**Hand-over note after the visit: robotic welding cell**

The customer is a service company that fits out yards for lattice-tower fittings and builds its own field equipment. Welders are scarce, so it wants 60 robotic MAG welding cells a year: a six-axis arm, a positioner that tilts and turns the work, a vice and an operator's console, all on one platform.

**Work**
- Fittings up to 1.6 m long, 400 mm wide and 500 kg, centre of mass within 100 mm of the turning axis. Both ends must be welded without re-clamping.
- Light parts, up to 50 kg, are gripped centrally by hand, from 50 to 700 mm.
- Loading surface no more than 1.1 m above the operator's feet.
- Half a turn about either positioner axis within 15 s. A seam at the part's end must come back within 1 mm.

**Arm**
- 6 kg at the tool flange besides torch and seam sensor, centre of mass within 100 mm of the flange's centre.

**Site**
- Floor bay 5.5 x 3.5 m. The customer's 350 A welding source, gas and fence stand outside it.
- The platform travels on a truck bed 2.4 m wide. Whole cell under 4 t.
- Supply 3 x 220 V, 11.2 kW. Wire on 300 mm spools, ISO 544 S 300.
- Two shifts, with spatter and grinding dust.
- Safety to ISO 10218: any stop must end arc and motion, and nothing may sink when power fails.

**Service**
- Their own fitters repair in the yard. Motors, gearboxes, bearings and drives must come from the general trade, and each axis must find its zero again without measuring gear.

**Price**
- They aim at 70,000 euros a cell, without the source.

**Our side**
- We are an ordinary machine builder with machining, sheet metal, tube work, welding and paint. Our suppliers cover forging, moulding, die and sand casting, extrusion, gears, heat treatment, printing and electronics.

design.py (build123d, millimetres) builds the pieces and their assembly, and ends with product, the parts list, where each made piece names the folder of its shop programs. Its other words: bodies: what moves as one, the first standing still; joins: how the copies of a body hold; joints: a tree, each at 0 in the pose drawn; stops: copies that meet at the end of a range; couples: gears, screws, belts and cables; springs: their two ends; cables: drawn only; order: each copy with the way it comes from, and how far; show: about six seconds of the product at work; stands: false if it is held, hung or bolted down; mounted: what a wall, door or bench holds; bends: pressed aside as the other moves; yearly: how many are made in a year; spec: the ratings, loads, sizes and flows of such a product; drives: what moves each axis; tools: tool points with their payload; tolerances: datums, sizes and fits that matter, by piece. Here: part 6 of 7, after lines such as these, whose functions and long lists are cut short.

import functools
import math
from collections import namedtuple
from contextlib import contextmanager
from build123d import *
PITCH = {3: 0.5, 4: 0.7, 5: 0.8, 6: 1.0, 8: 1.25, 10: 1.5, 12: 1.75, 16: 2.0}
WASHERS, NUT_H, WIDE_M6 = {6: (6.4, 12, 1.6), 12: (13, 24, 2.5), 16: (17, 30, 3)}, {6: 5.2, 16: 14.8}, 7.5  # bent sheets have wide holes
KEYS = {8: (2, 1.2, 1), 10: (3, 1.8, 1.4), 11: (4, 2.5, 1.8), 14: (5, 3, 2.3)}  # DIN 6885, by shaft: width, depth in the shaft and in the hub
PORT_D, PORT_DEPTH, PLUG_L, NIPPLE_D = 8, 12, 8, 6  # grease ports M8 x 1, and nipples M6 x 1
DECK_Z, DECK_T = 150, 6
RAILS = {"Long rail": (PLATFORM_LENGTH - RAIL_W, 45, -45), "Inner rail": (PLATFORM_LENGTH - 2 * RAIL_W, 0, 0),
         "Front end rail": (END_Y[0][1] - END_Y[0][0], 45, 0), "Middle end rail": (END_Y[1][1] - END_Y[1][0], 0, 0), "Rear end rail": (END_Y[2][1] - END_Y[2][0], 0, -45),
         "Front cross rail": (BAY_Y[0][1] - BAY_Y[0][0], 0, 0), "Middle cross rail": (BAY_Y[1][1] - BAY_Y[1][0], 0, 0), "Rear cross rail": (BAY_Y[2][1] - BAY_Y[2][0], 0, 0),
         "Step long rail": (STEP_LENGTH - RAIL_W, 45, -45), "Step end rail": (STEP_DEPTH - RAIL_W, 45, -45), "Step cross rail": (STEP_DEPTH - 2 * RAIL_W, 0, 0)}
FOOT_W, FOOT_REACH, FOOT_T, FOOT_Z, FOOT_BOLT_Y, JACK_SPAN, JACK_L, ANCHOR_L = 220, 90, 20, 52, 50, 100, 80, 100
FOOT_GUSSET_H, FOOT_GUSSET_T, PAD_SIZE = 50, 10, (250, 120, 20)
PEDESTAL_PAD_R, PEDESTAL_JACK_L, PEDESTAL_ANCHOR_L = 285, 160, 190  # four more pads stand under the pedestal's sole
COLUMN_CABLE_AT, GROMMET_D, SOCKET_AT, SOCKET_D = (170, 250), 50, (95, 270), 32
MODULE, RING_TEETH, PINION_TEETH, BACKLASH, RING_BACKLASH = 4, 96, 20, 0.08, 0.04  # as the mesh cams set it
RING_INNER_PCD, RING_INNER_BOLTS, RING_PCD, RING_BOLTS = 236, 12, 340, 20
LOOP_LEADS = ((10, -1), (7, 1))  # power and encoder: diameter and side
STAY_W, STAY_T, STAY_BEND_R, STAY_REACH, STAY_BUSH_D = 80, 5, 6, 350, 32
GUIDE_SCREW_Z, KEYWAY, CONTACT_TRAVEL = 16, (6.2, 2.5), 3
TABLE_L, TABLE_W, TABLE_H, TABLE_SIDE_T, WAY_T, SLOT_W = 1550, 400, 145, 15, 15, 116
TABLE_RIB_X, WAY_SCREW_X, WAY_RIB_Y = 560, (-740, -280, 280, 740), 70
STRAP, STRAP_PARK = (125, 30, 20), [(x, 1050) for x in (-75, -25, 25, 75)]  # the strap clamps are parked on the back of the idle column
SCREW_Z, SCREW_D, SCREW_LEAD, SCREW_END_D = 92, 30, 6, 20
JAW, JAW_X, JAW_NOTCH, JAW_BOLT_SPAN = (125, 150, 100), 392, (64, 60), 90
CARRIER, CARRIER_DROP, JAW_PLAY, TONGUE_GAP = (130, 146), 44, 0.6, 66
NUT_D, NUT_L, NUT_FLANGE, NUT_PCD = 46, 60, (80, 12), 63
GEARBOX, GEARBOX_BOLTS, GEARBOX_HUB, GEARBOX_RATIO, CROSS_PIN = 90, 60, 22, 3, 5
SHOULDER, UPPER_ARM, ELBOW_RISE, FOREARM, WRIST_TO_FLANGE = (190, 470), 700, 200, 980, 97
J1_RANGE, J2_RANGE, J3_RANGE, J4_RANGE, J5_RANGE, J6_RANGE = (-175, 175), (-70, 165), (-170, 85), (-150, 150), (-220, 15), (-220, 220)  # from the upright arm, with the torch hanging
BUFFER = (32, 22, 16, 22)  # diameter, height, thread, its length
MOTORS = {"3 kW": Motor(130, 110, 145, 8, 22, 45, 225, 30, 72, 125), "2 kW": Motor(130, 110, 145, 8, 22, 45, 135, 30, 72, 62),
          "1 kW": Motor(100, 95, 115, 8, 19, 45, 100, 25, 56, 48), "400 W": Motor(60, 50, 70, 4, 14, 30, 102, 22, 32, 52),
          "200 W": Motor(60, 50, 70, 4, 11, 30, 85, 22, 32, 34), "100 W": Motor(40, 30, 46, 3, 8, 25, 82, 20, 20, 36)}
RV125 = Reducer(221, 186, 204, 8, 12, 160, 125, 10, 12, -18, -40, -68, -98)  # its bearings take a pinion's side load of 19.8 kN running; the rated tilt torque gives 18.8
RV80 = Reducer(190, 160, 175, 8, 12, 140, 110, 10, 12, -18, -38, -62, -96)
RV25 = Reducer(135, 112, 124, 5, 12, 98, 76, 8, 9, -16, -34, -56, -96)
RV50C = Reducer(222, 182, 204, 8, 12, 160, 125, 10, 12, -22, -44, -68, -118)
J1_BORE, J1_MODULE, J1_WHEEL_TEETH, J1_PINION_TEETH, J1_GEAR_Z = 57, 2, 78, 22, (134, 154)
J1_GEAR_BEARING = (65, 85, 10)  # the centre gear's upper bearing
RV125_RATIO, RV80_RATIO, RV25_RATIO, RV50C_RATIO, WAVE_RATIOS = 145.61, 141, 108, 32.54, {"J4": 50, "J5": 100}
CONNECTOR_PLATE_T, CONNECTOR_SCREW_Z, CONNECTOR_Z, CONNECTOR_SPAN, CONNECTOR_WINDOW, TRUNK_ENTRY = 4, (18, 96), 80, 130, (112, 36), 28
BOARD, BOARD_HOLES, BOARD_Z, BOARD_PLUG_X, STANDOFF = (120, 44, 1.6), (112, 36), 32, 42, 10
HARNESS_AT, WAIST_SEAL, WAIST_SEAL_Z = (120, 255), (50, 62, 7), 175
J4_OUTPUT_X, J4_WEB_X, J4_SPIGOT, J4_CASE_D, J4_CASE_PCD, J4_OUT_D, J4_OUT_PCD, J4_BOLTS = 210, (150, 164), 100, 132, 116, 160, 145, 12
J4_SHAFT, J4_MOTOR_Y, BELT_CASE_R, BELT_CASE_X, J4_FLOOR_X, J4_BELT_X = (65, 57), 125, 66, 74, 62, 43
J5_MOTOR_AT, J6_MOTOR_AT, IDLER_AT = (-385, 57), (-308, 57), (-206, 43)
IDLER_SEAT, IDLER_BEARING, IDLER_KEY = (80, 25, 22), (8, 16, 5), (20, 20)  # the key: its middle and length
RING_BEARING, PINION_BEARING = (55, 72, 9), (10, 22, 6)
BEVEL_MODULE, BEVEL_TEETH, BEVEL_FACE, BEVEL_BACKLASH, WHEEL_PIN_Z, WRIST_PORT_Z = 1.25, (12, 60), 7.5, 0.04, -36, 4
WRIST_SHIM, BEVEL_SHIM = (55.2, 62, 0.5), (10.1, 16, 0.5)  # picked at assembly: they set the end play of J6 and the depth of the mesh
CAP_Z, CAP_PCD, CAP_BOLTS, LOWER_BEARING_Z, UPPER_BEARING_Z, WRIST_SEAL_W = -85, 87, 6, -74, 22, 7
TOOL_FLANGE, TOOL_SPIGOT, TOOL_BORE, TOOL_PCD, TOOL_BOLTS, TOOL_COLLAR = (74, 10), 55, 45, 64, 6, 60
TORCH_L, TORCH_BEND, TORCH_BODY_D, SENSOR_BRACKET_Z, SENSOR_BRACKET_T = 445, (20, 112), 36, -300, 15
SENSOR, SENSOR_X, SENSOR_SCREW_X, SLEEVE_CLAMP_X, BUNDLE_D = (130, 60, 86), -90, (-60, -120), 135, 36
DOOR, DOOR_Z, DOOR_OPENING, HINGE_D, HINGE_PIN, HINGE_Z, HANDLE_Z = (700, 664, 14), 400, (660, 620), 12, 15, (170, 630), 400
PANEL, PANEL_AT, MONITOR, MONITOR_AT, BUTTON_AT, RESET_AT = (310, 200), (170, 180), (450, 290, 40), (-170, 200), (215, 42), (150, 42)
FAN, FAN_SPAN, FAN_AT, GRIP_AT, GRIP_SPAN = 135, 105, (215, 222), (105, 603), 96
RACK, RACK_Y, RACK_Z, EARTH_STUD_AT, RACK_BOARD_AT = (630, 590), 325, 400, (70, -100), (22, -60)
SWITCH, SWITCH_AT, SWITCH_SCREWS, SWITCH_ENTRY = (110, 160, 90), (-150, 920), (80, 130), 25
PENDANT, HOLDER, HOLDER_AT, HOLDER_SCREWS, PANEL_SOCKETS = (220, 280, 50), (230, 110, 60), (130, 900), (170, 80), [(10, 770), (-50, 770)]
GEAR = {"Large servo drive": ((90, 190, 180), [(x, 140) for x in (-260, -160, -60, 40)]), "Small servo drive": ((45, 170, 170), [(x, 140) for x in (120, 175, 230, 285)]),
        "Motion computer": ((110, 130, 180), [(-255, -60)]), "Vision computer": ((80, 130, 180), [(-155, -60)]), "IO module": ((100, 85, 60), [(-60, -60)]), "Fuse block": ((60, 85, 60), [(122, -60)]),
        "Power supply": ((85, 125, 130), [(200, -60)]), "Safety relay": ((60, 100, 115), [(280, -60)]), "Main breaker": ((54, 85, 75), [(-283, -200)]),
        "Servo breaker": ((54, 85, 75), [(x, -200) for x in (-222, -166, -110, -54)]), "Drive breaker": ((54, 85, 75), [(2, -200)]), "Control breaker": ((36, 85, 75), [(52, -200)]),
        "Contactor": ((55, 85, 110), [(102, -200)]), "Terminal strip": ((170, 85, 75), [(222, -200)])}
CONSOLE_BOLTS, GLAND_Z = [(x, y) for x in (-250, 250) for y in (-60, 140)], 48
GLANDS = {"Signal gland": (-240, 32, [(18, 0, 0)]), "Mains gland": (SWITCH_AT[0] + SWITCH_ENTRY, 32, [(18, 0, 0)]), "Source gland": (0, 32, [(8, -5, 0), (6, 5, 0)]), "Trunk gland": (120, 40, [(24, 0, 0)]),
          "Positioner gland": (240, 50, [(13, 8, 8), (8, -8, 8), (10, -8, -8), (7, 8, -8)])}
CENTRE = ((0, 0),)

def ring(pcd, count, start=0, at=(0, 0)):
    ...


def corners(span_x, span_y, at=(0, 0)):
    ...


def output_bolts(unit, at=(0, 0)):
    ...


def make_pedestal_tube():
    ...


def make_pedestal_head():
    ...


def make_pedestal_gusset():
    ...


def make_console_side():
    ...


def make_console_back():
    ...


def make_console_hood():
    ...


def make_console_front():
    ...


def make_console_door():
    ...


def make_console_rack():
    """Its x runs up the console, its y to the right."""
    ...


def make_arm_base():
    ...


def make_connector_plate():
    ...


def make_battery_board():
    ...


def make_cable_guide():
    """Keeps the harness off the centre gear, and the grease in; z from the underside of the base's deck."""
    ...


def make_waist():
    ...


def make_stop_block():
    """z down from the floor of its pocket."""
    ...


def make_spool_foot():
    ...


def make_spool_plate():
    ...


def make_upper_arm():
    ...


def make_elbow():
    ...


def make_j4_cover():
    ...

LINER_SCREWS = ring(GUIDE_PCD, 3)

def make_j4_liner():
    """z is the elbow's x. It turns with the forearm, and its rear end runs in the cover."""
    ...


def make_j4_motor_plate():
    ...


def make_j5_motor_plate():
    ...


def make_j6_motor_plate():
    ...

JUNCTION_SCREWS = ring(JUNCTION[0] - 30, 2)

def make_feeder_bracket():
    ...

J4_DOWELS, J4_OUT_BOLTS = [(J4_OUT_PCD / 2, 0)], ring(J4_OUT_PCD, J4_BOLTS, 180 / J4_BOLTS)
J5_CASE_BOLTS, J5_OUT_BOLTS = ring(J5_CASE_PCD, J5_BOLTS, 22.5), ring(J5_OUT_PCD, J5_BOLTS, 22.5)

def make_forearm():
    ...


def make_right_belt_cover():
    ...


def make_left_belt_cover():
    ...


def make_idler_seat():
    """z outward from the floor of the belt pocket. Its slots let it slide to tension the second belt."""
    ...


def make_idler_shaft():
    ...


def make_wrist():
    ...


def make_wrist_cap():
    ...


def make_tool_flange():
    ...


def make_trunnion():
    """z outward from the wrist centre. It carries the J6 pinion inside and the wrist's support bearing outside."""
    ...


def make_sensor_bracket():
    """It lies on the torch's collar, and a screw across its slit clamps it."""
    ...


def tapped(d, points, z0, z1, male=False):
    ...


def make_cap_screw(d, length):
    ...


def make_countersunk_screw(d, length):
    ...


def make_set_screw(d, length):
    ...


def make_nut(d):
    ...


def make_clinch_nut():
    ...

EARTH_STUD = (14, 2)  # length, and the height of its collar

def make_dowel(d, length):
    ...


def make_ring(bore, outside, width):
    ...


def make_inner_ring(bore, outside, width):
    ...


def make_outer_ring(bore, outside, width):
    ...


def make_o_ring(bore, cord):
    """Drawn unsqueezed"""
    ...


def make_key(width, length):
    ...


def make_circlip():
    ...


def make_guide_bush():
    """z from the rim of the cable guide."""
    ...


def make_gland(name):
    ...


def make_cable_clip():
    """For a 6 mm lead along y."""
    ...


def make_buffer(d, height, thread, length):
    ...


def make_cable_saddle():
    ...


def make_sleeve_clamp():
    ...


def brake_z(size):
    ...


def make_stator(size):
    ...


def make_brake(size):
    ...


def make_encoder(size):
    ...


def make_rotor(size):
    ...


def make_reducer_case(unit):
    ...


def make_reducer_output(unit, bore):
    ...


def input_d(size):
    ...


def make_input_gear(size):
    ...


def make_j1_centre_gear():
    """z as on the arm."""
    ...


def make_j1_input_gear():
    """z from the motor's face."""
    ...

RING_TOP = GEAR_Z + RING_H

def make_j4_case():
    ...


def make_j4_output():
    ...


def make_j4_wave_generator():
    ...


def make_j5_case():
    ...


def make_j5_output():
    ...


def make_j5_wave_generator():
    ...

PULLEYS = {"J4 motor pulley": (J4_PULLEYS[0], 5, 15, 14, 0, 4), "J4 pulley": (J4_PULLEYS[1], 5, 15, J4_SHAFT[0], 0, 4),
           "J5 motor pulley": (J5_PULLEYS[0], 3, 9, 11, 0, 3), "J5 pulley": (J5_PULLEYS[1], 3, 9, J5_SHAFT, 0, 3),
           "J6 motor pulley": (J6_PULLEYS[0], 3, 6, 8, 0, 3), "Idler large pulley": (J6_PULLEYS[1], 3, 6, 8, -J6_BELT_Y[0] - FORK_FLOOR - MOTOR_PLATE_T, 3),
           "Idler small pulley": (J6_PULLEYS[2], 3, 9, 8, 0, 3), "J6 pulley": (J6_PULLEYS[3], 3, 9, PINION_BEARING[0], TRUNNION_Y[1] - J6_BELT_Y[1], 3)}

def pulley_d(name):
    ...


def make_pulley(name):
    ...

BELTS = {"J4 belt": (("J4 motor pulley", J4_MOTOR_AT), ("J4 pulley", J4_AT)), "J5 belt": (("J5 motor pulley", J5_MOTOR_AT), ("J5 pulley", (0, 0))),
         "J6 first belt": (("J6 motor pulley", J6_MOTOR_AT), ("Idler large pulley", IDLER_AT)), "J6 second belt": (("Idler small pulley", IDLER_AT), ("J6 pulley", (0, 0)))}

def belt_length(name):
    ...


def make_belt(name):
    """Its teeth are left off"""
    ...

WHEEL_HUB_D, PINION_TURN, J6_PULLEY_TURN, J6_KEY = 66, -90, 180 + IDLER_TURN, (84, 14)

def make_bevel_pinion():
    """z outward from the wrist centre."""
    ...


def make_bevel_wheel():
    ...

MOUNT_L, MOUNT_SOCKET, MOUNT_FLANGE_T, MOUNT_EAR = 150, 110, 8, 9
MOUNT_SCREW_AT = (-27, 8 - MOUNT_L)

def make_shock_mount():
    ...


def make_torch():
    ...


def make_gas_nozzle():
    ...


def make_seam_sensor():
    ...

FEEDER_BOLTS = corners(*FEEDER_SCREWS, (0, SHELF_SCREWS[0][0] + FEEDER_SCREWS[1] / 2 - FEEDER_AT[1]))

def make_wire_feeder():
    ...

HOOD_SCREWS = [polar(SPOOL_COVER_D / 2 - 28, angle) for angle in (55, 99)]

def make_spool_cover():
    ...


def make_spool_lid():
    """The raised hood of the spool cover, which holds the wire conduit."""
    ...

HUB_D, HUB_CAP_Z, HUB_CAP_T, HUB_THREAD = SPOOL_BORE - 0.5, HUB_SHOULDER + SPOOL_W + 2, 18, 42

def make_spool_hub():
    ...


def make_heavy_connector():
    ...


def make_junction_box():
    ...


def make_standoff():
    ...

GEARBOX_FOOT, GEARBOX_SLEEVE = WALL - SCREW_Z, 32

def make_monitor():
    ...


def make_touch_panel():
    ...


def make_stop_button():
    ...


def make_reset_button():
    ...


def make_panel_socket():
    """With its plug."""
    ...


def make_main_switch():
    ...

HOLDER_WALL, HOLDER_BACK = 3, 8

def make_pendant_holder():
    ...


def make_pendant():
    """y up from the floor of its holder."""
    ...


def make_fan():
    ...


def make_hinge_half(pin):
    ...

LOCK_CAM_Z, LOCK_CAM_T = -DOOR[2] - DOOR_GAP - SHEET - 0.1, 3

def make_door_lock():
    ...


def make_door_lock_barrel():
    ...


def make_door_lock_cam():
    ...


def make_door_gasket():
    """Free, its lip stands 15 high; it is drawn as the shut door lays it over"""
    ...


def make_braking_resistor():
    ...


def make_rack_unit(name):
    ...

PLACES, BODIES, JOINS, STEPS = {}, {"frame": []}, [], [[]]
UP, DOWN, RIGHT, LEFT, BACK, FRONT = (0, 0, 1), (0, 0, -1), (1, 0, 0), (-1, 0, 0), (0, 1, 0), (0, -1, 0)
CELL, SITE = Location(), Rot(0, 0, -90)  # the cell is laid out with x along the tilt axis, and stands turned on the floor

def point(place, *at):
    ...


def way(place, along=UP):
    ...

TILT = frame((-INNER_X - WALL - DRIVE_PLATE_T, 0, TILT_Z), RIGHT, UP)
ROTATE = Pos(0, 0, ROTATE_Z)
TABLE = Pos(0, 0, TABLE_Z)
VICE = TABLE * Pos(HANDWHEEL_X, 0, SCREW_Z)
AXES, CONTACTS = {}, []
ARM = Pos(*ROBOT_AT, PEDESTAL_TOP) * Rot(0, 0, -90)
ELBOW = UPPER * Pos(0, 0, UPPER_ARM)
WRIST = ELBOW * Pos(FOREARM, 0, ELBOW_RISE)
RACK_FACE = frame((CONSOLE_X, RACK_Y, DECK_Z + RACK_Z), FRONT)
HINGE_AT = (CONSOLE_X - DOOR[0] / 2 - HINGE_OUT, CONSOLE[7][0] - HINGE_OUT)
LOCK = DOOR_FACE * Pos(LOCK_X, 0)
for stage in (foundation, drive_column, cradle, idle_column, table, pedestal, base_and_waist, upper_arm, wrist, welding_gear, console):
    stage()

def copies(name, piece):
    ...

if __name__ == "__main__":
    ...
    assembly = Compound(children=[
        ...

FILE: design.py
        *copies("Pedestal tube", make_pedestal_tube()),  # Pedestal tube
        *copies("Pedestal gusset", make_pedestal_gusset()),  # Pedestal gusset
        *copies("Pedestal head", make_pedestal_head()),  # Pedestal head
        *copies("Base dowel", make_dowel(10, 24)),  # Base dowel
        *copies("Washer M16", make_ring(*WASHERS[16])),  # Washer M16
        *copies("Waist", make_waist()),  # Waist
        *copies("RV50C centre gear", make_j1_centre_gear()),  # RV50C centre gear
        *copies("RV50C case", make_reducer_case(RV50C)),  # RV50C case
        *copies("RV50C output", make_reducer_output(RV50C, J1_BORE)),  # RV50C output
        *copies("O ring 178x2", make_o_ring(178, 2)),  # O ring 178x2
        *copies("Centre gear bearing inner ring", make_inner_ring(*J1_GEAR_BEARING)),  # Centre gear bearing inner ring
        *copies("Centre gear bearing outer ring", make_outer_ring(*J1_GEAR_BEARING)),  # Centre gear bearing outer ring
        *copies("Stop block", make_stop_block()),  # Stop block
        *copies("Arm base", make_arm_base()),  # Arm base
        *copies("Cable guide", make_cable_guide()),  # Cable guide
        *copies("O ring 47x1.5", make_o_ring(47, 1.5)),  # O ring 47x1.5
        *copies("Waist seal", make_ring(*WAIST_SEAL)),  # Waist seal
        *copies("Guide bush", make_guide_bush()),  # Guide bush
        *copies("Connector plate", make_connector_plate()),  # Connector plate
        *copies("Heavy connector", make_heavy_connector()),  # Heavy connector
        *copies("Board standoff", make_standoff()),  # Board standoff
        *copies("Battery board", make_battery_board()),  # Battery board
        *copies("RV50C input gear", make_j1_input_gear()),  # RV50C input gear
        *copies("RV80 case", make_reducer_case(RV80)),  # RV80 case
        *copies("RV80 output", make_reducer_output(RV80, input_d("2 kW") + 1)),  # RV80 output
        *copies("O ring 156x2", make_o_ring(156, 2)),  # O ring 156x2
        *copies("RV80 input gear", make_input_gear("2 kW")),  # RV80 input gear
        *copies("Stop buffer", make_buffer(*BUFFER)),  # Stop buffer
        *copies("Upper arm", make_upper_arm()),  # Upper arm
        *copies("Cable saddle", make_cable_saddle()),  # Cable saddle
        *copies("Elbow", make_elbow()),  # Elbow
        *copies("RV25 case", make_reducer_case(RV25)),  # RV25 case
        *copies("RV25 output", make_reducer_output(RV25, input_d("1 kW") + 1)),  # RV25 output
        *copies("O ring 108x2", make_o_ring(108, 2)),  # O ring 108x2
        *copies("O ring 50x2", make_o_ring(50, 2)),  # O ring 50x2
        *copies("1 kW motor stator", make_stator("1 kW")),  # 1 kW motor stator
        *copies("1 kW motor brake", make_brake("1 kW")),  # 1 kW motor brake
        *copies("1 kW motor encoder", make_encoder("1 kW")),  # 1 kW motor encoder
        *copies("1 kW motor rotor", make_rotor("1 kW")),  # 1 kW motor rotor
        *copies("O ring 92x1.5", make_o_ring(92, 1.5)),  # O ring 92x1.5
        *copies("RV25 input gear", make_input_gear("1 kW")),  # RV25 input gear
        *copies("J4 reducer case", make_j4_case()),  # J4 reducer case
        *copies("J4 reducer output", make_j4_output()),  # J4 reducer output
        *copies("J4 wave generator", make_j4_wave_generator()),  # J4 wave generator
        *copies("J4 pulley", make_pulley("J4 pulley")),  # J4 pulley
        *copies("400 W motor stator", make_stator("400 W")),  # 400 W motor stator
        *copies("400 W motor brake", make_brake("400 W")),  # 400 W motor brake
        *copies("400 W motor encoder", make_encoder("400 W")),  # 400 W motor encoder
        *copies("400 W motor rotor", make_rotor("400 W")),  # 400 W motor rotor
        *copies("J4 motor plate", make_j4_motor_plate()),  # J4 motor plate
        *copies("J4 motor pulley", make_pulley("J4 motor pulley")),  # J4 motor pulley
        *copies("J4 belt", make_belt("J4 belt")),  # J4 belt
        *copies("J4 cover", make_j4_cover()),  # J4 cover

        *copies("J4 liner", make_j4_liner()),  # J4 liner
        *copies("Forearm dowel", make_dowel(5, 16)),  # Forearm dowel
        *copies("Forearm", make_forearm()),  # Forearm
        *copies("Wrist", make_wrist()),  # Wrist
        *copies("J5 reducer case", make_j5_case()),  # J5 reducer case
        *copies("J5 reducer output", make_j5_output()),  # J5 reducer output
        *copies("J5 wave generator", make_j5_wave_generator()),  # J5 wave generator
        *copies("J5 pulley", make_pulley("J5 pulley")),  # J5 pulley
        *copies("Wrist cap", make_wrist_cap()),  # Wrist cap
        *copies("O ring 75x1.5", make_o_ring(75, 1.5)),  # O ring 75x1.5
        *copies("Ring bearing inner ring", make_inner_ring(*RING_BEARING)),  # Ring bearing inner ring
        *copies("Ring bearing outer ring", make_outer_ring(*RING_BEARING)),  # Ring bearing outer ring
        *copies("Lower wrist seal", make_ring(TOOL_COLLAR, RING_BEARING[1], WRIST_SEAL_W)),  # Lower wrist seal
        *copies("Tool flange", make_tool_flange()),  # Tool flange
        *copies("Bevel wheel", make_bevel_wheel()),  # Bevel wheel
        *copies("Wheel pin", make_dowel(CROSS_PIN, 10)),  # Wheel pin
        *copies("Wrist shim", make_ring(*WRIST_SHIM)),  # Wrist shim
        *copies("Circlip", make_circlip()),  # Circlip
        *copies("Upper wrist seal", make_ring(*RING_BEARING[:2], WRIST_SEAL_W)),  # Upper wrist seal
        *copies("Trunnion", make_trunnion()),  # Trunnion
        *copies("O ring 33x1.5", make_o_ring(33, 1.5)),  # O ring 33x1.5
        *copies("Pinion bearing inner ring", make_inner_ring(*PINION_BEARING)),  # Pinion bearing inner ring
        *copies("Pinion bearing outer ring", make_outer_ring(*PINION_BEARING)),  # Pinion bearing outer ring
        *copies("Bevel pinion", make_bevel_pinion()),  # Bevel pinion
        *copies("Bevel shim", make_ring(*BEVEL_SHIM)),  # Bevel shim
        *copies("Key 3x14", make_key(3, 14)),  # Key 3x14
        *copies("J6 pulley", make_pulley("J6 pulley")),  # J6 pulley
        *copies("Idler seat", make_idler_seat()),  # Idler seat
        *copies("Idler bearing inner ring", make_inner_ring(*IDLER_BEARING)),  # Idler bearing inner ring
        *copies("Idler bearing outer ring", make_outer_ring(*IDLER_BEARING)),  # Idler bearing outer ring
        *copies("Idler shaft", make_idler_shaft()),  # Idler shaft
        *copies("Key 2x20", make_key(2, 20)),  # Key 2x20
        *copies("Idler large pulley", make_pulley("Idler large pulley")),  # Idler large pulley
        *copies("Idler small pulley", make_pulley("Idler small pulley")),  # Idler small pulley
        *copies("200 W motor stator", make_stator("200 W")),  # 200 W motor stator
        *copies("200 W motor brake", make_brake("200 W")),  # 200 W motor brake
        *copies("200 W motor encoder", make_encoder("200 W")),  # 200 W motor encoder
        *copies("200 W motor rotor", make_rotor("200 W")),  # 200 W motor rotor
        *copies("J5 motor plate", make_j5_motor_plate()),  # J5 motor plate
        *copies("J5 motor pulley", make_pulley("J5 motor pulley")),  # J5 motor pulley
        *copies("100 W motor stator", make_stator("100 W")),  # 100 W motor stator
        *copies("100 W motor brake", make_brake("100 W")),  # 100 W motor brake
        *copies("100 W motor encoder", make_encoder("100 W")),  # 100 W motor encoder
        *copies("100 W motor rotor", make_rotor("100 W")),  # 100 W motor rotor
        *copies("J6 motor plate", make_j6_motor_plate()),  # J6 motor plate
        *copies("J6 motor pulley", make_pulley("J6 motor pulley")),  # J6 motor pulley
        *copies("J5 belt", make_belt("J5 belt")),  # J5 belt
        *copies("J6 first belt", make_belt("J6 first belt")),  # J6 first belt
        *copies("J6 second belt", make_belt("J6 second belt")),  # J6 second belt
        *copies("Right belt cover", make_right_belt_cover()),  # Right belt cover
        *copies("Left belt cover", make_left_belt_cover()),  # Left belt cover
        *copies("Tool dowel", make_dowel(5, 14)),  # Tool dowel
        *copies("Shock mount", make_shock_mount()),  # Shock mount
        *copies("Torch", make_torch()),  # Torch
        *copies("Gas nozzle", make_gas_nozzle()),  # Gas nozzle
        *copies("Sensor bracket", make_sensor_bracket()),  # Sensor bracket
        *copies("Seam sensor", make_seam_sensor()),  # Seam sensor
        *copies("Sleeve clamp", make_sleeve_clamp()),  # Sleeve clamp
        *copies("Feeder bracket", make_feeder_bracket()),  # Feeder bracket
        *copies("Wire feeder", make_wire_feeder()),  # Wire feeder
        *copies("Junction box", make_junction_box()),  # Junction box
        *copies("Spool foot", make_spool_foot()),  # Spool foot
        *copies("Spool plate", make_spool_plate()),  # Spool plate
        *copies("Spool cover", make_spool_cover()),  # Spool cover
        *copies("Spool hub", make_spool_hub()),  # Spool hub
        *copies("Spool cap", make_ring(HUB_THREAD, 66, HUB_CAP_T)),  # Spool cap
        *copies("Spool hood", make_spool_lid()),  # Spool hood
        *copies("Console back", make_console_back()),  # Console back
        *copies("Console side", make_console_side()),  # Console side
        *copies("Console front", make_console_front()),  # Console front
        *copies("Console hood", make_console_hood()),  # Console hood
        *copies("Hinge pin half", make_hinge_half(True)),  # Hinge pin half
        *copies("Filter fan", make_fan()),  # Filter fan
        *copies("Signal gland", make_gland("Signal gland")),  # Signal gland
        *copies("Mains gland", make_gland("Mains gland")),  # Mains gland
        *copies("Source gland", make_gland("Source gland")),  # Source gland
        *copies("Trunk gland", make_gland("Trunk gland")),  # Trunk gland
        *copies("Lock nut M40", make_ring(40, 50, 8)),  # Lock nut M40
        *copies("Positioner gland", make_gland("Positioner gland")),  # Positioner gland
        *copies("Lock nut M50", make_ring(50, 60, 8)),  # Lock nut M50
        *copies("Cable clip", make_cable_clip()),  # Cable clip
        *copies("Touch panel", make_touch_panel()),  # Touch panel
        *copies("Monitor", make_monitor()),  # Monitor
        *copies("Stop button", make_stop_button()),  # Stop button
        *copies("Ring nut", make_ring(22, 30, 6)),  # Ring nut
        *copies("Reset button", make_reset_button()),  # Reset button
        *copies("Panel socket", make_panel_socket()),  # Panel socket
        *copies("Braking resistor", make_braking_resistor()),  # Braking resistor
        *copies("Main switch", make_main_switch()),  # Main switch
        *copies("Pendant holder", make_pendant_holder()),  # Pendant holder
        *copies("Teach pendant", make_pendant()),  # Teach pendant
        *copies("Console rack", make_console_rack()),  # Console rack
        *copies("Clinch nut", make_clinch_nut()),  # Clinch nut
        *copies("Large servo drive", make_rack_unit("Large servo drive")),  # Large servo drive
        *copies("Small servo drive", make_rack_unit("Small servo drive")),  # Small servo drive
        *copies("Motion computer", make_rack_unit("Motion computer")),  # Motion computer
        *copies("Vision computer", make_rack_unit("Vision computer")),  # Vision computer
        *copies("IO module", make_rack_unit("IO module")),  # IO module
        *copies("Fuse block", make_rack_unit("Fuse block")),  # Fuse block
        *copies("Power supply", make_rack_unit("Power supply")),  # Power supply
        *copies("Safety relay", make_rack_unit("Safety relay")),  # Safety relay
        *copies("Main breaker", make_rack_unit("Main breaker")),  # Main breaker
        *copies("Servo breaker", make_rack_unit("Servo breaker")),  # Servo breaker
        *copies("Drive breaker", make_rack_unit("Drive breaker")),  # Drive breaker
        *copies("Control breaker", make_rack_unit("Control breaker")),  # Control breaker
        *copies("Contactor", make_rack_unit("Contactor")),  # Contactor
        *copies("Terminal strip", make_rack_unit("Terminal strip")),  # Terminal strip
        *copies("Console door", make_console_door()),  # Console door
        *copies("Hinge socket half", make_hinge_half(False)),  # Hinge socket half
        *copies("Door lock", make_door_lock()),  # Door lock
        *copies("Door lock barrel", make_door_lock_barrel()),  # Door lock barrel
        *copies("Door lock cam", make_door_lock_cam()),  # Door lock cam
        *copies("Door gasket", make_door_gasket()),  # Door gasket
        *copies("Nut M16", make_nut(16)),  # Nut M16
        *copies("Nut M6", make_nut(6)),  # Nut M6
        *copies("Countersunk screw M12x35", make_countersunk_screw(12, 35)),  # Countersunk screw M12x35
        *copies("Cap screw M10x25", make_cap_screw(10, 25)),  # Cap screw M10x25
        *copies("Countersunk screw M10x25", make_countersunk_screw(10, 25)),  # Countersunk screw M10x25
        *copies("Cap screw M8x65", make_cap_screw(8, 65)),  # Cap screw M8x65
        *copies("Cap screw M10x35", make_cap_screw(10, 35)),  # Cap screw M10x35
        *copies("Cap screw M6x50", make_cap_screw(6, 50)),  # Cap screw M6x50
        *copies("Cap screw M8x25", make_cap_screw(8, 25)),  # Cap screw M8x25
        *copies("Cap screw M12x65", make_cap_screw(12, 65)),  # Cap screw M12x65
        *copies("Cap screw M16x40", make_cap_screw(16, 40)),  # Cap screw M16x40
        *copies("Cap screw M6x12", make_cap_screw(6, 12)),  # Cap screw M6x12
        *copies("Cap screw M16x50", make_cap_screw(16, 50)),  # Cap screw M16x50
        *copies("Set screw M6x16", make_set_screw(6, 16)),  # Set screw M6x16
        *copies("Cap screw M10x16", make_cap_screw(10, 16)),  # Cap screw M10x16
        *copies("Cap screw M6x20", make_cap_screw(6, 20)),  # Cap screw M6x20
        *copies("Cap screw M4x8", make_cap_screw(4, 8)),  # Cap screw M4x8
        *copies("Cap screw M16x65", make_cap_screw(16, 65)),  # Cap screw M16x65
        *copies("Cap screw M12x50", make_cap_screw(12, 50)),  # Cap screw M12x50
        *copies("Cap screw M8x30", make_cap_screw(8, 30)),  # Cap screw M8x30
        *copies("Cap screw M8x12", make_cap_screw(8, 12)),  # Cap screw M8x12
        *copies("Cap screw M6x16", make_cap_screw(6, 16)),  # Cap screw M6x16
        *copies("Countersunk screw M8x30", make_countersunk_screw(8, 30)),  # Countersunk screw M8x30
        *copies("Cap screw M6x25", make_cap_screw(6, 25)),  # Cap screw M6x25
        *copies("Cap screw M8x35", make_cap_screw(8, 35)),  # Cap screw M8x35
        *copies("Countersunk screw M10x30", make_countersunk_screw(10, 30)),  # Countersunk screw M10x30
        *copies("Cap screw M4x12", make_cap_screw(4, 12)),  # Cap screw M4x12
        *copies("Cap screw M16x45", make_cap_screw(16, 45)),  # Cap screw M16x45
        *copies("Cap screw M3x6", make_cap_screw(3, 6)),  # Cap screw M3x6
        *copies("Cap screw M5x12", make_cap_screw(5, 12)),  # Cap screw M5x12
        *copies("Set screw M6x6", make_set_screw(6, 6)),  # Set screw M6x6
        *copies("Cap screw M5x30", make_cap_screw(5, 30)),  # Cap screw M5x30
        *copies("Set screw M4x5", make_set_screw(4, 5)),  # Set screw M4x5
        *copies("Cap screw M5x25", make_cap_screw(5, 25)),  # Cap screw M5x25
        *copies("Cap screw M4x10", make_cap_screw(4, 10)),  # Cap screw M4x10
        *copies("Set screw M3x3", make_set_screw(3, 3)),  # Set screw M3x3
        *copies("Cap screw M3x16", make_cap_screw(3, 16)),  # Cap screw M3x16
        *copies("Cap screw M4x35", make_cap_screw(4, 35)),  # Cap screw M4x35
        *copies("Cap screw M3x8", make_cap_screw(3, 8)),  # Cap screw M3x8
        *copies("Cap screw M4x16", make_cap_screw(4, 16)),  # Cap screw M4x16
        *copies("Cap screw M8x20", make_cap_screw(8, 20)),  # Cap screw M8x20
        *copies("Cap screw M8x50", make_cap_screw(8, 50)),  # Cap screw M8x50
        *copies("Cap screw M5x8", make_cap_screw(5, 8)),  # Cap screw M5x8
        *copies("Cap screw M6x10", make_cap_screw(6, 10)),  # Cap screw M6x10
    ])


# ---------------------------------------------------------------- the product

S235, C45, DC01, A356, IRON, AL = "mild steel S235", "steel C45", "steel DC01", "aluminium A356", "ductile iron", "aluminium 6061-T6"
GREY, DECK_GREY, ORANGE, RED, WHITE = "#85878b paint", "#8d8a86 paint", "#f0502a paint", "#e2402f paint", "#ecebe8 paint"
MADE = [
    (S235, DECK_GREY, [*RAILS, "Main deck", "Console deck", "Step deck", "Step leg", "Column sole", "Pedestal sole", "Foot bracket", "Foot gusset", "Floor pad"]),
    (S235, GREY, ["Drive wall", "Motor wall", "Bearing wall", "Cover wall", "Column side", "Column cable side", "Column foot", "Column rib", "Column top", "Drive plate", "Bearing pad", "Zero post",
                  "Drive cheek", "Idle cheek", "Beam side", "Beam top", "Beam bottom", "Beam rib", "Gear guard", "Tilt guard", "Cable duct", "Ring spacer", "Clamp post", "Turntable",
                  "Pedestal tube", "Pedestal foot", "Pedestal head", "Pedestal gusset", "Spool plate", "Spool foot", "Feeder bracket"]),
    (S235, RED, ["Bearing cover", "Hand hole cover", "Table bottom", "Table side", "Table rib", "Table end", "Table ledge", "Handwheel bracket"]),
    (DC01, RED, ["Motor cover", "Motor cover end", "Drive box", "Drive box panel"]),
    (DC01, WHITE, ["Console side", "Console back", "Console hood", "Console front", "Console door"]),
    (S235, "zinc steel", ["Console rack", "Column shim", "Lead cover", "Lead stay", "Contact plate", "Pinion washer", "J4 motor plate", "J5 motor plate", "J6 motor plate"]),
    (S235, ORANGE, ["Connector plate"]),
    (S235, "steel", ["Table way", "Cover strip", "Bearing spacer", "Stud pad"]),
    (C45, "steel", ["Plain jaw", "Notched jaw", "Nut carrier", "Handwheel shaft", "Idler shaft", "Trunnion"]),
    (C45, "blackened steel", ["Motor adapter", "Stub shaft", "Bearing housing", "Bearing cap", "Mesh cam", "Tool flange"]),
    ("alloy steel 42CrMo4", "steel", ["Pinion shaft"]),
    ("alloy steel 42CrMo4", "blackened steel", ["Stop block"]),
    ("case-hardening steel 16MnCr5", "steel", ["Pinion"]),
    (IRON, ORANGE, ["Arm base", "Waist", "Upper arm"]),
    (A356, ORANGE, ["Elbow", "Forearm", "Wrist", "Left belt cover", "Right belt cover"]),
    (AL, ORANGE, ["Wrist cap", "J4 cover"]),
    (AL, "aluminium", ["Idler seat", "Sensor bracket", "Cable guide"]),
    ("stainless steel 304", "stainless steel", ["Name plate"]),
    ("copper", "copper", ["Return stud", "Return rod", "Return contact"]),
    ("phosphor bronze", "bronze", ["Flange bush"]),
    ("phenolic laminate", "brown plastic", ["Contact sleeve", "Rod bush"]),
    ("acetal (POM)", "white plastic", ["J4 liner"]),
    ("spring steel", "steel", ["Contact spring"]),
    ("FR4", "green", ["Battery board"]),
]
PIECES = {name: {"folder": name.lower().replace(" ", "_"), "material": material, "finish": finish} for material, finish, names in MADE for name in names}
PIECES["Floor pad"]["threads"] = tapped(16, CENTRE, PAD_SIZE[2], 0)


def buy(name, what, finish=None, grams=None, **more):
    PIECES[name] = {"bought": what, **({"finish": finish} if finish else {}), **({"grams": grams} if grams else {}), **more}


for name in PLACES:
    for kind, standard, grade in (("Cap screw", "ISO4762", " 12.9 with thread lock"), ("Set screw", "ISO4026", " with thread lock"), ("Countersunk screw", "ISO10642", " 10.9 with thread lock"), ("Nut M", "ISO4032", "")):
        if name.startswith(kind):
            buy(name, f"{standard} {name.split()[-1]}{grade}", "blackened steel")
    if name.startswith("O ring"):
        buy(name, f"ORING {name.split()[-1]}", material="rubber NBR")
    if name.startswith("Washer"):
        buy(name, f"ISO7089 {name.split()[-1]}")
for jack, jack_l, anchor, anchor_l in (("Jack screw", JACK_L, "Anchor stud", ANCHOR_L), ("Long jack screw", PEDESTAL_JACK_L, "Long anchor stud", PEDESTAL_ANCHOR_L)):
    buy(jack, f"ISO4017 M16x{jack_l}", "blackened steel")
    buy(anchor, f"ROD M16x{anchor_l}", "blackened steel")  # it goes on into the floor
buy("Stub dowel", "ISO2338 10x40")
buy("Stub washer", "thick washer DIN 7349 17", "zinc steel")
buy("Grease nipple", "grease nipple DIN 71412 A M6 x 1", "zinc steel", threads=tapped(NIPPLE_D, CENTRE, 0, -5.5, True))
buy("Return brush", "copper-graphite earthing brush 40 mm, 400 A, with M10 stud", "#7a5240 metal", 110, threads=tapped(10, CENTRE, 0, 12, True))
buy("Strap clamp", f"adjustable strap clamp DIN 6314 V, 14 x {STRAP[0]}, with support screw", "blackened steel")
buy("Base dowel", "ISO2338 10x24")
buy("Forearm dowel", "ISO2338 5x16")
buy("Tool dowel", "ISO2338 5x14")
buy("Clinch nut", "CLINCH M4")
buy("Wheel pin", "ISO2338 5x10")
buy("Cross pin", "ISO2338 5x30")
buy("Pinion key", "parallel key DIN 6885 AB 12 x 8 x 45", "steel")
for width, length in ((KEYS[PINION_BEARING[0]][0], J6_KEY[1]), (KEYS[IDLER_BEARING[0]][0], IDLER_KEY[1])):
    buy(f"Key {width}x{length}", f"parallel key DIN 6885 A {width} x {width} x {length}", "steel")
buy("Wrist shim", "shim ring 55 x 62, 0.1 to 1 thick", "steel")
buy("Bevel shim", "shim ring DIN 988 10 x 16, 0.1 to 1 thick", "steel")
buy("Grease plug", "hex socket plug DIN 906 M8 x 1 with sealant", "zinc steel", threads=[{"male": True, "d": PORT_D, "pitch": 1, "from": [0, 0, 0], "to": [0, 0, -PLUG_L]}])
buy("Earth stud", "earthing weld stud M6 x 12 with a 16 mm collar, copper-plated", "copper", material=S235, threads=tapped(6, CENTRE, *EARTH_STUD[::-1], True))
buy("Circlip", "circlip DIN 471 55 x 2", "blackened steel", material="spring steel")
buy("Eye bolt", "lifting eye bolt DIN 580 M12", "zinc steel", threads=tapped(12, CENTRE, 0, -20, True))
buy("Wall grommet", "rubber grommet 50 for a 10 mm wall", "black rubber", material="rubber NBR")
buy("Stay bush", f"nylon snap bushing {STAY_BUSH_D} for a {STAY_T} mm wall", "black plastic", material="PA6")
buy("Lead clamp", f"twin cable clamp DIN 3015-3, size 1, ribbed, for {' + '.join(str(d) for d, _ in LOOP_LEADS)} mm, with steel cover plate", "black plastic", 45)
buy("Guide bush", "rubber grommet for the end of a 50 x 3 tube", "black rubber", material="rubber NBR")
for name, (_, thread, cables) in GLANDS.items():
    buy(name, f"cable gland M{thread} x 1.5 with strain relief, insert for {' + '.join(str(d) for d, *_ in cables)} mm", "black plastic", round(1.3 * thread), threads=[{"male": True, "d": thread, "pitch": 1.5, "from": [0, 0, 0], "to": [0, 0, -12]}])
    buy(f"Lock nut M{thread}", f"lock nut M{thread} x 1.5", "black plastic", round(thread / 3), threads=[{"male": False, "d": thread, "pitch": 1.5, "from": [0, 0, 0], "to": [0, 0, 8]}])
buy("Earth lug", "ring terminal 10 mm2, M6", "copper", material="copper")
buy("Stop buffer", f"stop pin {BUFFER[0]} x {BUFFER[1]}, a 24 mm shoulder of steel 10.9 in a polyurethane sleeve, M{BUFFER[2]} stud with thread lock", "#8c2418 plastic", 120, threads=tapped(BUFFER[2], CENTRE, 0, -BUFFER[3], True))
buy("Cable lug", "copper cable lug 95 mm2, M10", "copper", material="copper")
buy("Cable clip", "self-adhesive cable clip 6 mm", "white plastic", 2)
buy("Cable saddle", "cable saddle 44 mm", "zinc steel")
buy("Sleeve clamp", "cable sleeve end fitting 36 mm", "aluminium", 70, threads=tapped(5, ring(20, 2), 0, 14))
buy("Board standoff", "brass spacer M3 x 10, male and female", "brass", threads=tapped(3, CENTRE, 0, -CONNECTOR_PLATE_T, True) + tapped(3, CENTRE, STANDOFF, STANDOFF - 7))
for name, what in (("Idle seal", "95 x 120 x 12"), ("Waist seal", "50 x 62 x 7"), ("Lower wrist seal", "60 x 72 x 7"), ("Upper wrist seal", "55 x 72 x 7")):  # drawn as plain rings, without their lips
    buy(name, f"radial shaft seal DIN 3760 {what}", "black rubber", material="rubber NBR")
for name, what in (("Idle bearing", "toroidal roller bearing C 2216, 80 x 140 x 33"), ("Ring bearing", "thin ball bearing 6811 2RS, 55 x 72 x 9"), ("Pinion bearing", "BEARING 6900"), ("Idler bearing", "BEARING 688"),
                   ("Centre gear bearing", "thin ball bearing 6813, 65 x 85 x 10")):  # all but the first and the last are sealed on both sides
    for part in ("inner", "outer"):
        buy(f"{name} {part} ring", what, "steel")

# Rated torque in N m, rated and top rpm, brake in N m, grams
RATINGS = {"3 kW": (14.3, 2000, 3000, 20, 13500), "2 kW": (6.4, 3000, 5000, 16, 7600), "1 kW": (3.2, 3000, 5000, 8, 4200),
           "400 W": (1.27, 3000, 6000, 1.5, 1600), "200 W": (0.64, 3000, 6000, 1.3, 1200), "100 W": (0.32, 3000, 6000, 0.32, 600)}
for size, (torque, rpm, top, brake, grams) in RATINGS.items():
    what = f"AC servo motor {size}, {torque} N m at {rpm} rpm, {top} rpm at most, {MOTORS[size].flange} flange, keyed and sealed shaft, with 24 V brake {brake} N m and multi-turn absolute encoder"
    for part, share, finish in (("stator", 0.58, "black paint"), ("rotor", 0.22, "steel"), ("brake", 0.16, "black paint"), ("encoder", 0.04, "#5c6668 plastic")):
        buy(f"{size} motor {part}", what, finish, round(grams * share))
    if MOTORS[size].flange > 60:
        PIECES[f"{size} motor rotor"]["threads"] = tapped(6, CENTRE, MOTORS[size].shaft_l, MOTORS[size].shaft_l - 16)
for name, unit, what, grams in (("RV125", RV125, f"cycloidal reducer RV-125N, {RV125_RATIO}:1, 1225 N m, with main bearings and oil seal", 13900),
                                ("RV80", RV80, f"cycloidal reducer RV-80N, {RV80_RATIO}:1, 784 N m, with main bearings and oil seal", 9300), ("RV25", RV25, f"cycloidal reducer RV-25N, {RV25_RATIO}:1, 245 N m, with main bearings and oil seal", 3800),
                                ("RV50C", RV50C, f"hollow cycloidal reducer RV-50C, {RV50C_RATIO}:1, 490 N m, with main bearings and oil seal", 14600)):
    buy(f"{name} case", what, "blackened steel", round(0.4 * grams))
    buy(f"{name} output", what, "steel", round(0.6 * grams), threads=tapped(unit.out_screw, output_bolts(unit), 0, -20))
    buy(f"{name} input gear", what, "steel", 380)
buy("RV50C centre gear", PIECES["RV50C case"]["bought"], "steel", 2400)
buy("RV50C input gear", f"hardened spur pinion, module {J1_MODULE}, {J1_PINION_TEETH} teeth, keyed", "steel", threads=[{"male": False, "d": 6, "pitch": 1, "from": [-18, 0, 15], "to": [-11, 0, 15]}])
SLEWING = f"four-point slewing ring bearing 200 x 392, hardened external gear module {MODULE}, {RING_TEETH} teeth"
buy("Slewing ring inner", SLEWING, "steel")
buy("Slewing ring gear", SLEWING, "steel", threads=tapped(16, ring(RING_PCD, RING_BOLTS), RING_TOP, RING_TOP - 32))
J4_UNIT = f"large-bore hollow strain wave reducer, {WAVE_RATIOS['J4']}:1, 76 N m, bore {J4_SHAFT[1]}, with crossed roller bearing"
J5_UNIT = f"strain wave reducer size 17, {WAVE_RATIOS['J5']}:1, 31 N m, with crossed roller bearing"
buy("J4 reducer case", J4_UNIT, "steel", 1700, threads=tapped(5, ring(J4_CASE_PCD, J4_BOLTS), J4_WEB_X[1], J4_WEB_X[1] + 14))
buy("J4 reducer output", J4_UNIT, ORANGE, 1600, threads=tapped(5, J4_OUT_BOLTS, J4_OUTPUT_X, J4_OUTPUT_X - 15) + tapped(4, LINER_SCREWS, J4_OUTPUT_X, J4_OUTPUT_X - 10))
buy("J4 wave generator", J4_UNIT, "blackened steel", 1200)
buy("J5 reducer case", J5_UNIT, "steel", 420)
buy("J5 reducer output", J5_UNIT, "steel", 180, threads=tapped(4, J5_OUT_BOLTS, 0, -9))
buy("J5 wave generator", J5_UNIT, "steel", 100)


def radial(d, r0, r1, z=0):
    return [{"male": False, "d": d, "pitch": PITCH[d], "from": [r0, 0, z], "to": [r1, 0, z]}]


for name, (teeth, pitch, width, bore, _, screw) in PULLEYS.items():
    buy(name, f"timing pulley HTD {pitch}M, {teeth} teeth, for a {width} mm belt, bore {bore}{' with keyway' * (bore in KEYS)}", "aluminium", material=AL, threads=radial(screw, pulley_d(name) / 2, bore / 2))
for name, ((first, _), _) in BELTS.items():
    buy(name, f"toothed belt HTD {PULLEYS[first][1]}M, {PULLEYS[first][1]} mm pitch, {PULLEYS[first][2]} wide, {belt_length(name)} long", "black rubber", material="rubber CR")
buy("Bevel pinion", f"hardened bevel pinion shaft, module {BEVEL_MODULE}, {BEVEL_TEETH[0]} teeth", "steel")
buy("Bevel wheel", f"hardened bevel gear, module {BEVEL_MODULE}, {BEVEL_TEETH[1]} teeth, bore 55 with two pin holes", "steel")
buy("Shock mount", "insulated torch shock mount with keyed slit clamp and collision switch 24 V", "black plastic", 650,
    threads=[{"male": False, "d": 6, "pitch": 1, "from": [-0.75, *MOUNT_SCREW_AT], "to": [-MOUNT_EAR, *MOUNT_SCREW_AT]}])
buy("Torch", "robot MAG torch 350 A, 20 degree neck, with keyed shank and sensor collar", "#3a3632 paint", 900)
buy("Gas nozzle", PIECES["Torch"]["bought"], "#b9a890 paint", 90)
buy("Seam sensor", "laser seam tracking sensor 24 V 10 W with arc shield", "aluminium", 750,
    threads=[{"male": False, "d": 5, "pitch": 0.8, "from": [x, -SENSOR[1] / 3, SENSOR_BRACKET_Z + SENSOR_BRACKET_T / 2], "to": [x, 12 - SENSOR[1] / 3, SENSOR_BRACKET_Z + SENSOR_BRACKET_T / 2]} for x in SENSOR_SCREW_X])
buy("Wire feeder", "four-roll robot wire feeder 24 V 80 W, with gas valve and torch socket", "#e03a48 paint", 6500, threads=tapped(6, FEEDER_BOLTS, 0, 12))
buy("Spool cover", "cover for a 300 wire spool", "#a9a7a4 plastic", 650)
buy("Spool hood", "wire guide hood for a 300 spool cover", "black plastic", 200, threads=tapped(5, HOOD_SCREWS, 0, -6))
HUB_UNIT = "wire spool hub 50 with friction brake, driving pin and screw cap"
buy("Spool hub", HUB_UNIT, "black plastic", 420, threads=tapped(6, ring(60, 3, 90), 0, 13) + [{"male": True, "d": HUB_THREAD, "pitch": 3, "from": [0, 0, HUB_CAP_Z + HUB_CAP_T], "to": [0, 0, HUB_CAP_Z]}])
buy("Spool cap", HUB_UNIT, "black plastic", 40, threads=[{"male": False, "d": HUB_THREAD, "pitch": 3, "from": [0, 0, 0], "to": [0, 0, HUB_CAP_T]}])
buy("Heavy connector", "modular heavy-duty connector Han 24 B, 500 V: 8 contacts 40 A, 20 contacts 16 A, 72 screened signal contacts 5 A; bulkhead housing, and hood with two entries", "#d5d5d8 paint", 900)
buy("Junction box", "harness junction box with keyed plugs, 500 V 16 A", "grey paint", 400, threads=tapped(5, JUNCTION_SCREWS, 0, 10))
buy("Return socket", "insulated welding panel socket 70-95, 500 A", "brass", 260, threads=[{"male": True, "d": SOCKET_D, "pitch": 1.5, "from": [0, 0, 0], "to": [0, 0, -24]}])
GEARBOX_UNIT, SCREW_UNIT = f"right-angle bevel gearbox {GEARBOX_RATIO}:1, size 90, hollow shafts", f"lead screw Tr {SCREW_D} x {SCREW_LEAD}, left and right hand, with two bronze flange nuts"
buy("Gearbox case", GEARBOX_UNIT, "grey paint", 3600, threads=tapped(8, corners(GEARBOX_BOLTS, GEARBOX_BOLTS), GEARBOX_FOOT, GEARBOX_FOOT + 18))
buy("Gearbox input", GEARBOX_UNIT, "steel")
buy("Gearbox output", GEARBOX_UNIT, "steel")
buy("Lead screw", SCREW_UNIT, "steel")
buy("Lead nut", SCREW_UNIT, "bronze", material="phosphor bronze")
buy("Handwheel", "spoked handwheel DIN 950 160 with handle", "chrome", 1100)
buy("Monitor", "19 inch monitor 230 V 25 W, VESA 100", "black plastic", 3200, threads=tapped(4, corners(100, 100), 0, 12))
buy("Touch panel", "12 inch touch panel 24 V 12 W", "#3c3634 plastic", 1800, threads=tapped(4, corners(PANEL[0] - 18, PANEL[1] - 18), 0, 9))
for name, what, finish, grams in (("Stop button", "emergency stop button 22 mm, two contacts, 24 V", "red plastic", 50), ("Reset button", "push button 22 mm, 24 V", "white plastic", 35),
                                  ("Panel socket", "panel socket 22 mm with plug, 19 poles, 24 V 4 A", "black plastic", 60)):
    buy(name, what, finish, grams, threads=[{"male": True, "d": 22, "pitch": 1.5, "from": [0, 0, 0], "to": [0, 0, -14]}])
buy("Braking resistor", "aluminium-housed braking resistor 20 ohm, 300 W, with thermal switch and four-core lead", "aluminium", 750)
buy("Main switch", "enclosed three-pole main switch 63 A 400 V, with a handle for three padlocks", "yellow plastic", 700, threads=tapped(4, corners(*SWITCH_SCREWS), 0, 10))
buy("Teach pendant", "teach pendant 24 V 10 W with three-position enabling switch, emergency stop and 8 m lead", "#30343a plastic", 1200)
buy("Pendant holder", "wall holder for a teach pendant", "black plastic", 350, threads=tapped(4, corners(*HOLDER_SCREWS), 0, HOLDER_BACK))
buy("Ring nut", "ring nut M22 x 1.5", "black plastic", 5, threads=[{"male": False, "d": 22, "pitch": 1.5, "from": [0, 0, 0], "to": [0, 0, 6]}])
buy("Filter fan", "filter fan 120 mm, 24 V 6 W", "black plastic", 400, threads=tapped(4, corners(FAN_SPAN, FAN_SPAN), 0, 10))
LOCK_UNIT = "flush quarter-turn cabinet lock 22 mm, worked by a key, with friction ring and ramped cam"
buy("Door lock", LOCK_UNIT, WHITE, 30, threads=[{"male": True, "d": 22, "pitch": 1.5, "from": [0, 0, 0], "to": [0, 0, -14]}])
buy("Door lock barrel", LOCK_UNIT, WHITE, 18, threads=tapped(5, CENTRE, LOCK_CAM_Z - LOCK_CAM_T, LOCK_CAM_Z + 8))
buy("Door lock cam", LOCK_UNIT, "zinc steel")
buy("Door gasket", "self-adhesive lip seal, 10 wide", "black rubber", material="rubber CR")
buy("Bow handle", "bow handle 96", WHITE, 60, threads=tapped(6, ring(GRIP_SPAN, 2), 0, 14))
for name in ("Hinge pin half", "Hinge socket half"):
    buy(name, "weld-on lift-off hinge 60", WHITE, material=S235)

for name, what, finish, grams in (("Large servo drive", "servo drive 3 x 220 V, 3 kW, 18 A, with brake output, braking chopper, built-in resistor and safe torque off", "#30343a plastic", 2700), ("Small servo drive", "servo drive 220 V, 1 kW, 7.6 A, with brake output, braking chopper, built-in resistor and safe torque off", "#30343a plastic", 1300),
                                  ("Motion computer", "eight-axis robot motion controller 24 V 40 W", "grey paint", 2200), ("Vision computer", "seam tracking computer 24 V 35 W", "aluminium", 1800),
                                  ("Power supply", "power supply 230 V to 24 V 20 A, fused", "aluminium", 1500), ("Safety relay", "two-channel safety relay 24 V with inputs for two stops, enabling switch, guard and reset, and six safety contacts 6 A", "yellow plastic", 450),
                                  ("Servo breaker", "three-pole circuit breaker 20 A", "white plastic", 360), ("Fuse block", "24 V distribution block with twelve fuses, 1 to 6 A", "grey plastic", 200),
                                  ("Main breaker", "three-pole circuit breaker 40 A", "white plastic", 360), ("Drive breaker", "three-pole circuit breaker 16 A", "white plastic", 360),
                                  ("Control breaker", "two-pole circuit breaker 6 A", "white plastic", 240), ("Contactor", "contactor 40 A, 24 V coil", "grey plastic", 600), ("IO module", "digital and analogue IO module 24 V", "grey plastic", 350),
                                  ("Terminal strip", "terminal strip 500 V with earth bar: 12 ways 41 A, 12 ways 24 A, and 78 three-deck signal ways", "grey plastic", 900)):
    buy(name, what, finish, grams)


def hinge(name, on, moves, place, span=None, along=UP, **more):
    return {"name": name, "type": "hinge", "on": on, "moves": moves, "at": point(place, 0, 0, 0), "axis": way(SITE * place, along), **({"range": list(span)} if span else {}), **more}


def spinning(body, on, place, along=UP):
    return hinge(body, on, body, place, along=along)


def couple(follows, drive, between, **how):
    return {"follows": follows, "drive": drive, "between": between, **how}


def drive(joint, rated, peak, speed, **more):
    return {"joint": joint, "by": AXES[joint]["motor"], "rated": rated, "peak": peak, "speed": speed, "brake": True, **more}


JAW_TRAVEL = (TABLE_SIDE_T / 2 + CARRIER[0] / 2 - JAW_X, TABLE_RIB_X - TABLE_SIDE_T / 2 - NUT_FLANGE[1] - CARRIER[0] / 2 - JAW_X)
RING_RATIO, J6_BEVEL = RING_TEETH / PINION_TEETH, BEVEL_TEETH[1] / BEVEL_TEETH[0]
JOINTS = [
    hinge("tilt", "frame", "cradle", TILT * Pos(0, 0, 59), (-180, 180)), hinge("rotate", "cradle", "table", ROTATE * Pos(0, 0, 59), (-360, 360)),
    *[spinning(f"{axis} {part}", on, AXES[axis]["at"] * Pos(0, 0, z)) for axis, on in (("tilt", "frame"), ("rotate", "cradle")) for part, z in (("pinion", -30), ("rotor", RV125.motor))],
    hinge("handwheel", "table", "handwheel", VICE * Pos(0, -GEARBOX / 2), [360 * GEARBOX_RATIO * end / SCREW_LEAD for end in JAW_TRAVEL], FRONT, holds_by=["Lead nut-2", "Lead screw-1"]),
    spinning("lead screw", "table", VICE * Pos(GEARBOX / 2, 0), RIGHT),
    *[{"name": body, "type": "slide", "on": "table", "moves": body, "at": point(TABLE, side * JAW_X, 0, TABLE_H), "axis": way(SITE, (side, 0, 0)), "range": list(JAW_TRAVEL)} for body, side in (("left jaw", -1), ("right jaw", 1))],
    hinge("J1", "frame", "waist", ARM * Pos(0, 0, 95), J1_RANGE), spinning("J1 gear", "waist", ARM * Pos(0, 0, 120)), spinning("J1 rotor", "waist", AXES["J1"]["at"], DOWN),
    hinge("J2", "waist", "upper arm", AXES["J2"]["at"], J2_RANGE, DOWN), spinning("J2 rotor", "waist", AXES["J2"]["at"] * Pos(0, 0, RV80.motor), DOWN),
    hinge("J3", "upper arm", "elbow", AXES["J3"]["at"], J3_RANGE, DOWN), spinning("J3 rotor", "elbow", AXES["J3"]["at"] * Pos(0, 0, RV25.motor), DOWN),
    hinge("J4", "elbow", "forearm", ELBOW * Pos(185, 0, ELBOW_RISE), J4_RANGE, RIGHT), spinning("J4 wave", "elbow", ELBOW * Pos(140, 0, ELBOW_RISE), RIGHT), spinning("J4 rotor", "elbow", AXES["J4"]["at"], DOWN),
    hinge("J5", "forearm", "wrist", WRIST, J5_RANGE, BACK), spinning("J5 wave", "forearm", WRIST * Pos(0, 72), BACK), spinning("J5 rotor", "forearm", AXES["J5"]["at"]),
    hinge("J6", "wrist", "flange", WRIST, J6_RANGE, DOWN), spinning("J6 pinion", "wrist", WRIST * Pos(0, -56), FRONT),
    spinning("J6 idler", "forearm", WRIST * Pos(IDLER_AT[0], -56, IDLER_AT[1]), FRONT), spinning("J6 rotor", "forearm", AXES["J6"]["at"]),
    *[{"name": name, "type": "slide", "on": on, "moves": name, "at": point(place, 0, 0, 12), "axis": way(SITE * place), "range": [0, CONTACT_TRAVEL]} for name, on, place, *_ in CONTACTS],
    hinge("door", "frame", "door", Pos(*HINGE_AT, DECK_Z + HINGE_Z[0]), (0, 175), DOWN, holds_by="hand", lifts_off=True),
    hinge("lock", "door", "lock", LOCK * Pos(0, 0, -8), (0, 90), holds_by=["Door lock barrel-1", "Door lock-1"]),
]
COUPLES = [
    *[c for axis in ("tilt", "rotate") for c in (couple(f"{axis} pinion", axis, AXES[axis]["mesh"], ratio=-RING_RATIO), couple(f"{axis} rotor", f"{axis} pinion", AXES[axis]["input"], ratio=RV125_RATIO, unit=True))],
    couple("lead screw", "handwheel", ["Gearbox output-1", "Gearbox input-1"], ratio=1 / GEARBOX_RATIO, unit=True),
    *[couple(body, "lead screw", [f"Lead nut-{k + 1}", "Lead screw-1"], ratio=SCREW_LEAD / 360, unit=True) for k, body in enumerate(("left jaw", "right jaw"))],
    couple("J1 gear", "J1", ["RV50C centre gear-1", "RV50C output-1"], ratio=RV50C_RATIO, unit=True),
    couple("J1 rotor", "J1 gear", ["RV50C input gear-1", "RV50C centre gear-1"], ratio=-J1_WHEEL_TEETH / J1_PINION_TEETH),
    couple("J2 rotor", "J2", AXES["J2"]["input"], ratio=RV80_RATIO, unit=True), couple("J3 rotor", "J3", AXES["J3"]["input"], ratio=-RV25_RATIO, unit=True),
    *[c for axis in ("J4", "J5") for c in (couple(f"{axis} wave", axis, [f"{axis} wave generator-1", f"{axis} reducer output-1"], ratio=-WAVE_RATIOS[axis], unit=True),
                                           couple(f"{axis} rotor", f"{axis} wave", [f"{axis} motor pulley-1", f"{axis} pulley-1"], belt=f"{axis} belt-1"))],
    couple("J6 pinion", "J6", ["Bevel pinion-1", "Bevel wheel-1"], ratio=-J6_BEVEL),
    couple("J6 idler", "J6 pinion", ["Idler small pulley-1", "J6 pulley-1"], belt="J6 second belt-1"),
    couple("J6 rotor", "J6 idler", ["J6 motor pulley-1", "Idler large pulley-1"], belt="J6 first belt-1"),
]


# ---------------------------------------------------------------- cables

# Supply rails
#   3 x 220 V, 40 A with earth, from a transformer of the works: mains cable > main switch > main breaker > contactor, all in 10 mm2;
#     from there a servo breaker, 20 A, and 2.5 mm2 to each large servo drive, and the drive breaker, 16 A, and 1.5 mm2 to the four small ones
#   220 V, 6 A: main breaker > control breaker > power supply and monitor
#   Earth: mains cable > earth bar of the terminal strip > a stud each on rack, cabinet, door and platform, and by the motor leads to the positioner, the arm and the feeder's bracket
#   24 V, 20 A, of which 15 A are used: power supply > fuse block > a fuse each for both computers, safety relay, IO module, touch panel, pendant, both fans (the left blows in, the right out),
#     the brakes, the sensor, and through the safety relay the feeder with its gas valve
#   3.6 V: battery board in the arm's base > heavy connector > the arm's six encoders; battery board on the rack > terminal strip > the encoders of tilt and rotate
#   Weld current, 350 A: the welding source (not part of the cell) > brown sleeve > feeder > torch cable; back through table, stud, rotate brush, cable, rod, tilt brush, cable and return socket
#     From the stud on this way is insulated from cradle and columns, so no bearing lies beside it. The source takes its set values from the IO module, and its start signal through the safety relay
# Shield gas: brown sleeve > valve in the feeder > torch cable > nozzle. Wire: spool > blue conduit > feeder > torch cable
# Motors: each has a power lead with its brake cores, and an encoder lead, from its drive through the terminal strip; power and signals go to the arm in separate trunks
#   tilt 3 kW, rotate 2 kW: large drives 1 and 2, leads through the drive column and the hollow tilt axis
#     Both leads of the rotate motor are torsion-rated PUR robot cable, for 180 degrees a metre each way and moving bends of 10 diameters. They are clamped untwisted with the cradle level, and not tied between the clamps
#   J1, J2 2 kW, 12 A rated and 28 A peak: large drives 3 and 4, 41 A terminals > arm trunks > 40 A contacts of the heavy connector > cable guide
#   J3 1 kW, J4 400 W, J5 200 W, J6 100 W: small drives 1 to 4, arm trunks > two leads inside the upper arm > junction box; those of J5 and J6 go on through the J4 liner
#     The leads inside the arm are high-torsion robot cable, for 450 degrees each way in half a metre. They are laid untwisted with each joint at mid range, greased, and not tied in the cable guide or the liner
# Braking: the choppers of tilt and rotate, which lower the load, each feed a braking resistor in 1.5 mm2, and its thermal switch stops that drive; the arm's drives use their built-in resistors
# Sensors: seam sensor > vision computer, and collision switch > IO module, both through the pale sleeve, the feeder and the junction box
# A sleeve is drawn as one cable, without the leads and hoses in it, and the pendant's lead as one turn of its coil
# Stop button, the pendant's stop and enabling switch, and the socket for the site's fence or light curtain > safety relay
#   It opens the contactor's coil, the drives' safe torque off, the source's start signal and the feeder's supply: brakes close, and arc, wire and gas stop. Only the reset button arms it again
CABLES, EARTH = [], "green and yellow plastic"


def cable(d, *stretches, finish="black rubber", bend=3.6):
    """Each stretch is a body, a place and corners in it; these are rounded to bend diameters, or as far as there is room. A fourth number is that corner's own radius."""
    spots = [(body, Vector(point(place, *at[:3]))) for body, place, *points in stretches for at in points]
    radii = [at[3] if len(at) > 3 else bend * d for _, _, *points in stretches for at in points]
    legs = [b - a for (_, a), (_, b) in zip(spots, spots[1:])]
    wanted = [0, *[r * math.tan(math.radians(a.get_angle(b)) / 2) for r, a, b in zip(radii[1:], legs, legs[1:])], 0]
    room = [1, *[min(1, leg.length / (wanted[k] + wanted[k + 1] + 0.01)) for k, leg in enumerate(legs)], 1]
    back, through = [w * min(room[k], room[k + 1]) for k, w in enumerate(wanted)], []
    for k, leg in enumerate(legs):
        along = leg.normalized()
        ends = [(spots[k][0], spots[k][1] + along * back[k]), (spots[k + 1][0], spots[k + 1][1] - along * back[k + 1])]
        short = (ends[1][1] - ends[0][1]).length < d / 2
        through += [[body, [round(v, 1) for v in at], [round(v, 3) for v in along]] for body, at in (ends if not short else ends[1:] if k else ends[:1])]
    CABLES.append({"d": d, "finish": finish, "through": through})


def plug(axis, body, encoder, out=40):
    """The last stretch of a lead, into one of a large motor's two plugs."""
    size = AXES[axis]["size"]
    m = MOTORS[size]
    x, z = (-0.4 * m.flange - 24, 12 - m.body - m.encoder) if encoder else (-m.flange / 2 - 26, brake_z(size) + 22)
    return body, AXES[axis]["face"], (x - out, 0, z), (x, 0, z)


def terminal(name, k=0, dx=0, dy=0):
    (_, _, depth), spots = GEAR[name]
    return spots[k][0] + dx, spots[k][1] + dy, depth + 8


def from_rack(start, out):
    return "frame", RACK_FACE, start, (*start[:2], out)


def jumper(d, start, end, **how):
    out = max(start[2], end[2], 190 * (start[1] > -100 or end[1] > -100), 140) + 4 * d
    cable(d, from_rack(start, out), ("frame", RACK_FACE, (*end[:2], out), end), **how)


def leaving(start, gland, k=0):
    """From the rack out through a gland in the console's back."""
    x, _, holes = GLANDS[gland]
    x, y = x + holes[k][1], GLAND_Z - RACK_Z + holes[k][2]
    return *from_rack(start, 250), (x, y, 250), (x, y, -170)


def lug_end(body, place, z=EARTH_STUD[1], rise=0):
    """The last stretch of an earth lead, into its lug."""
    return body, place, *[(0, 62, rise)] * bool(rise), (0, 62, z + 3), (0, 26, z + 3)
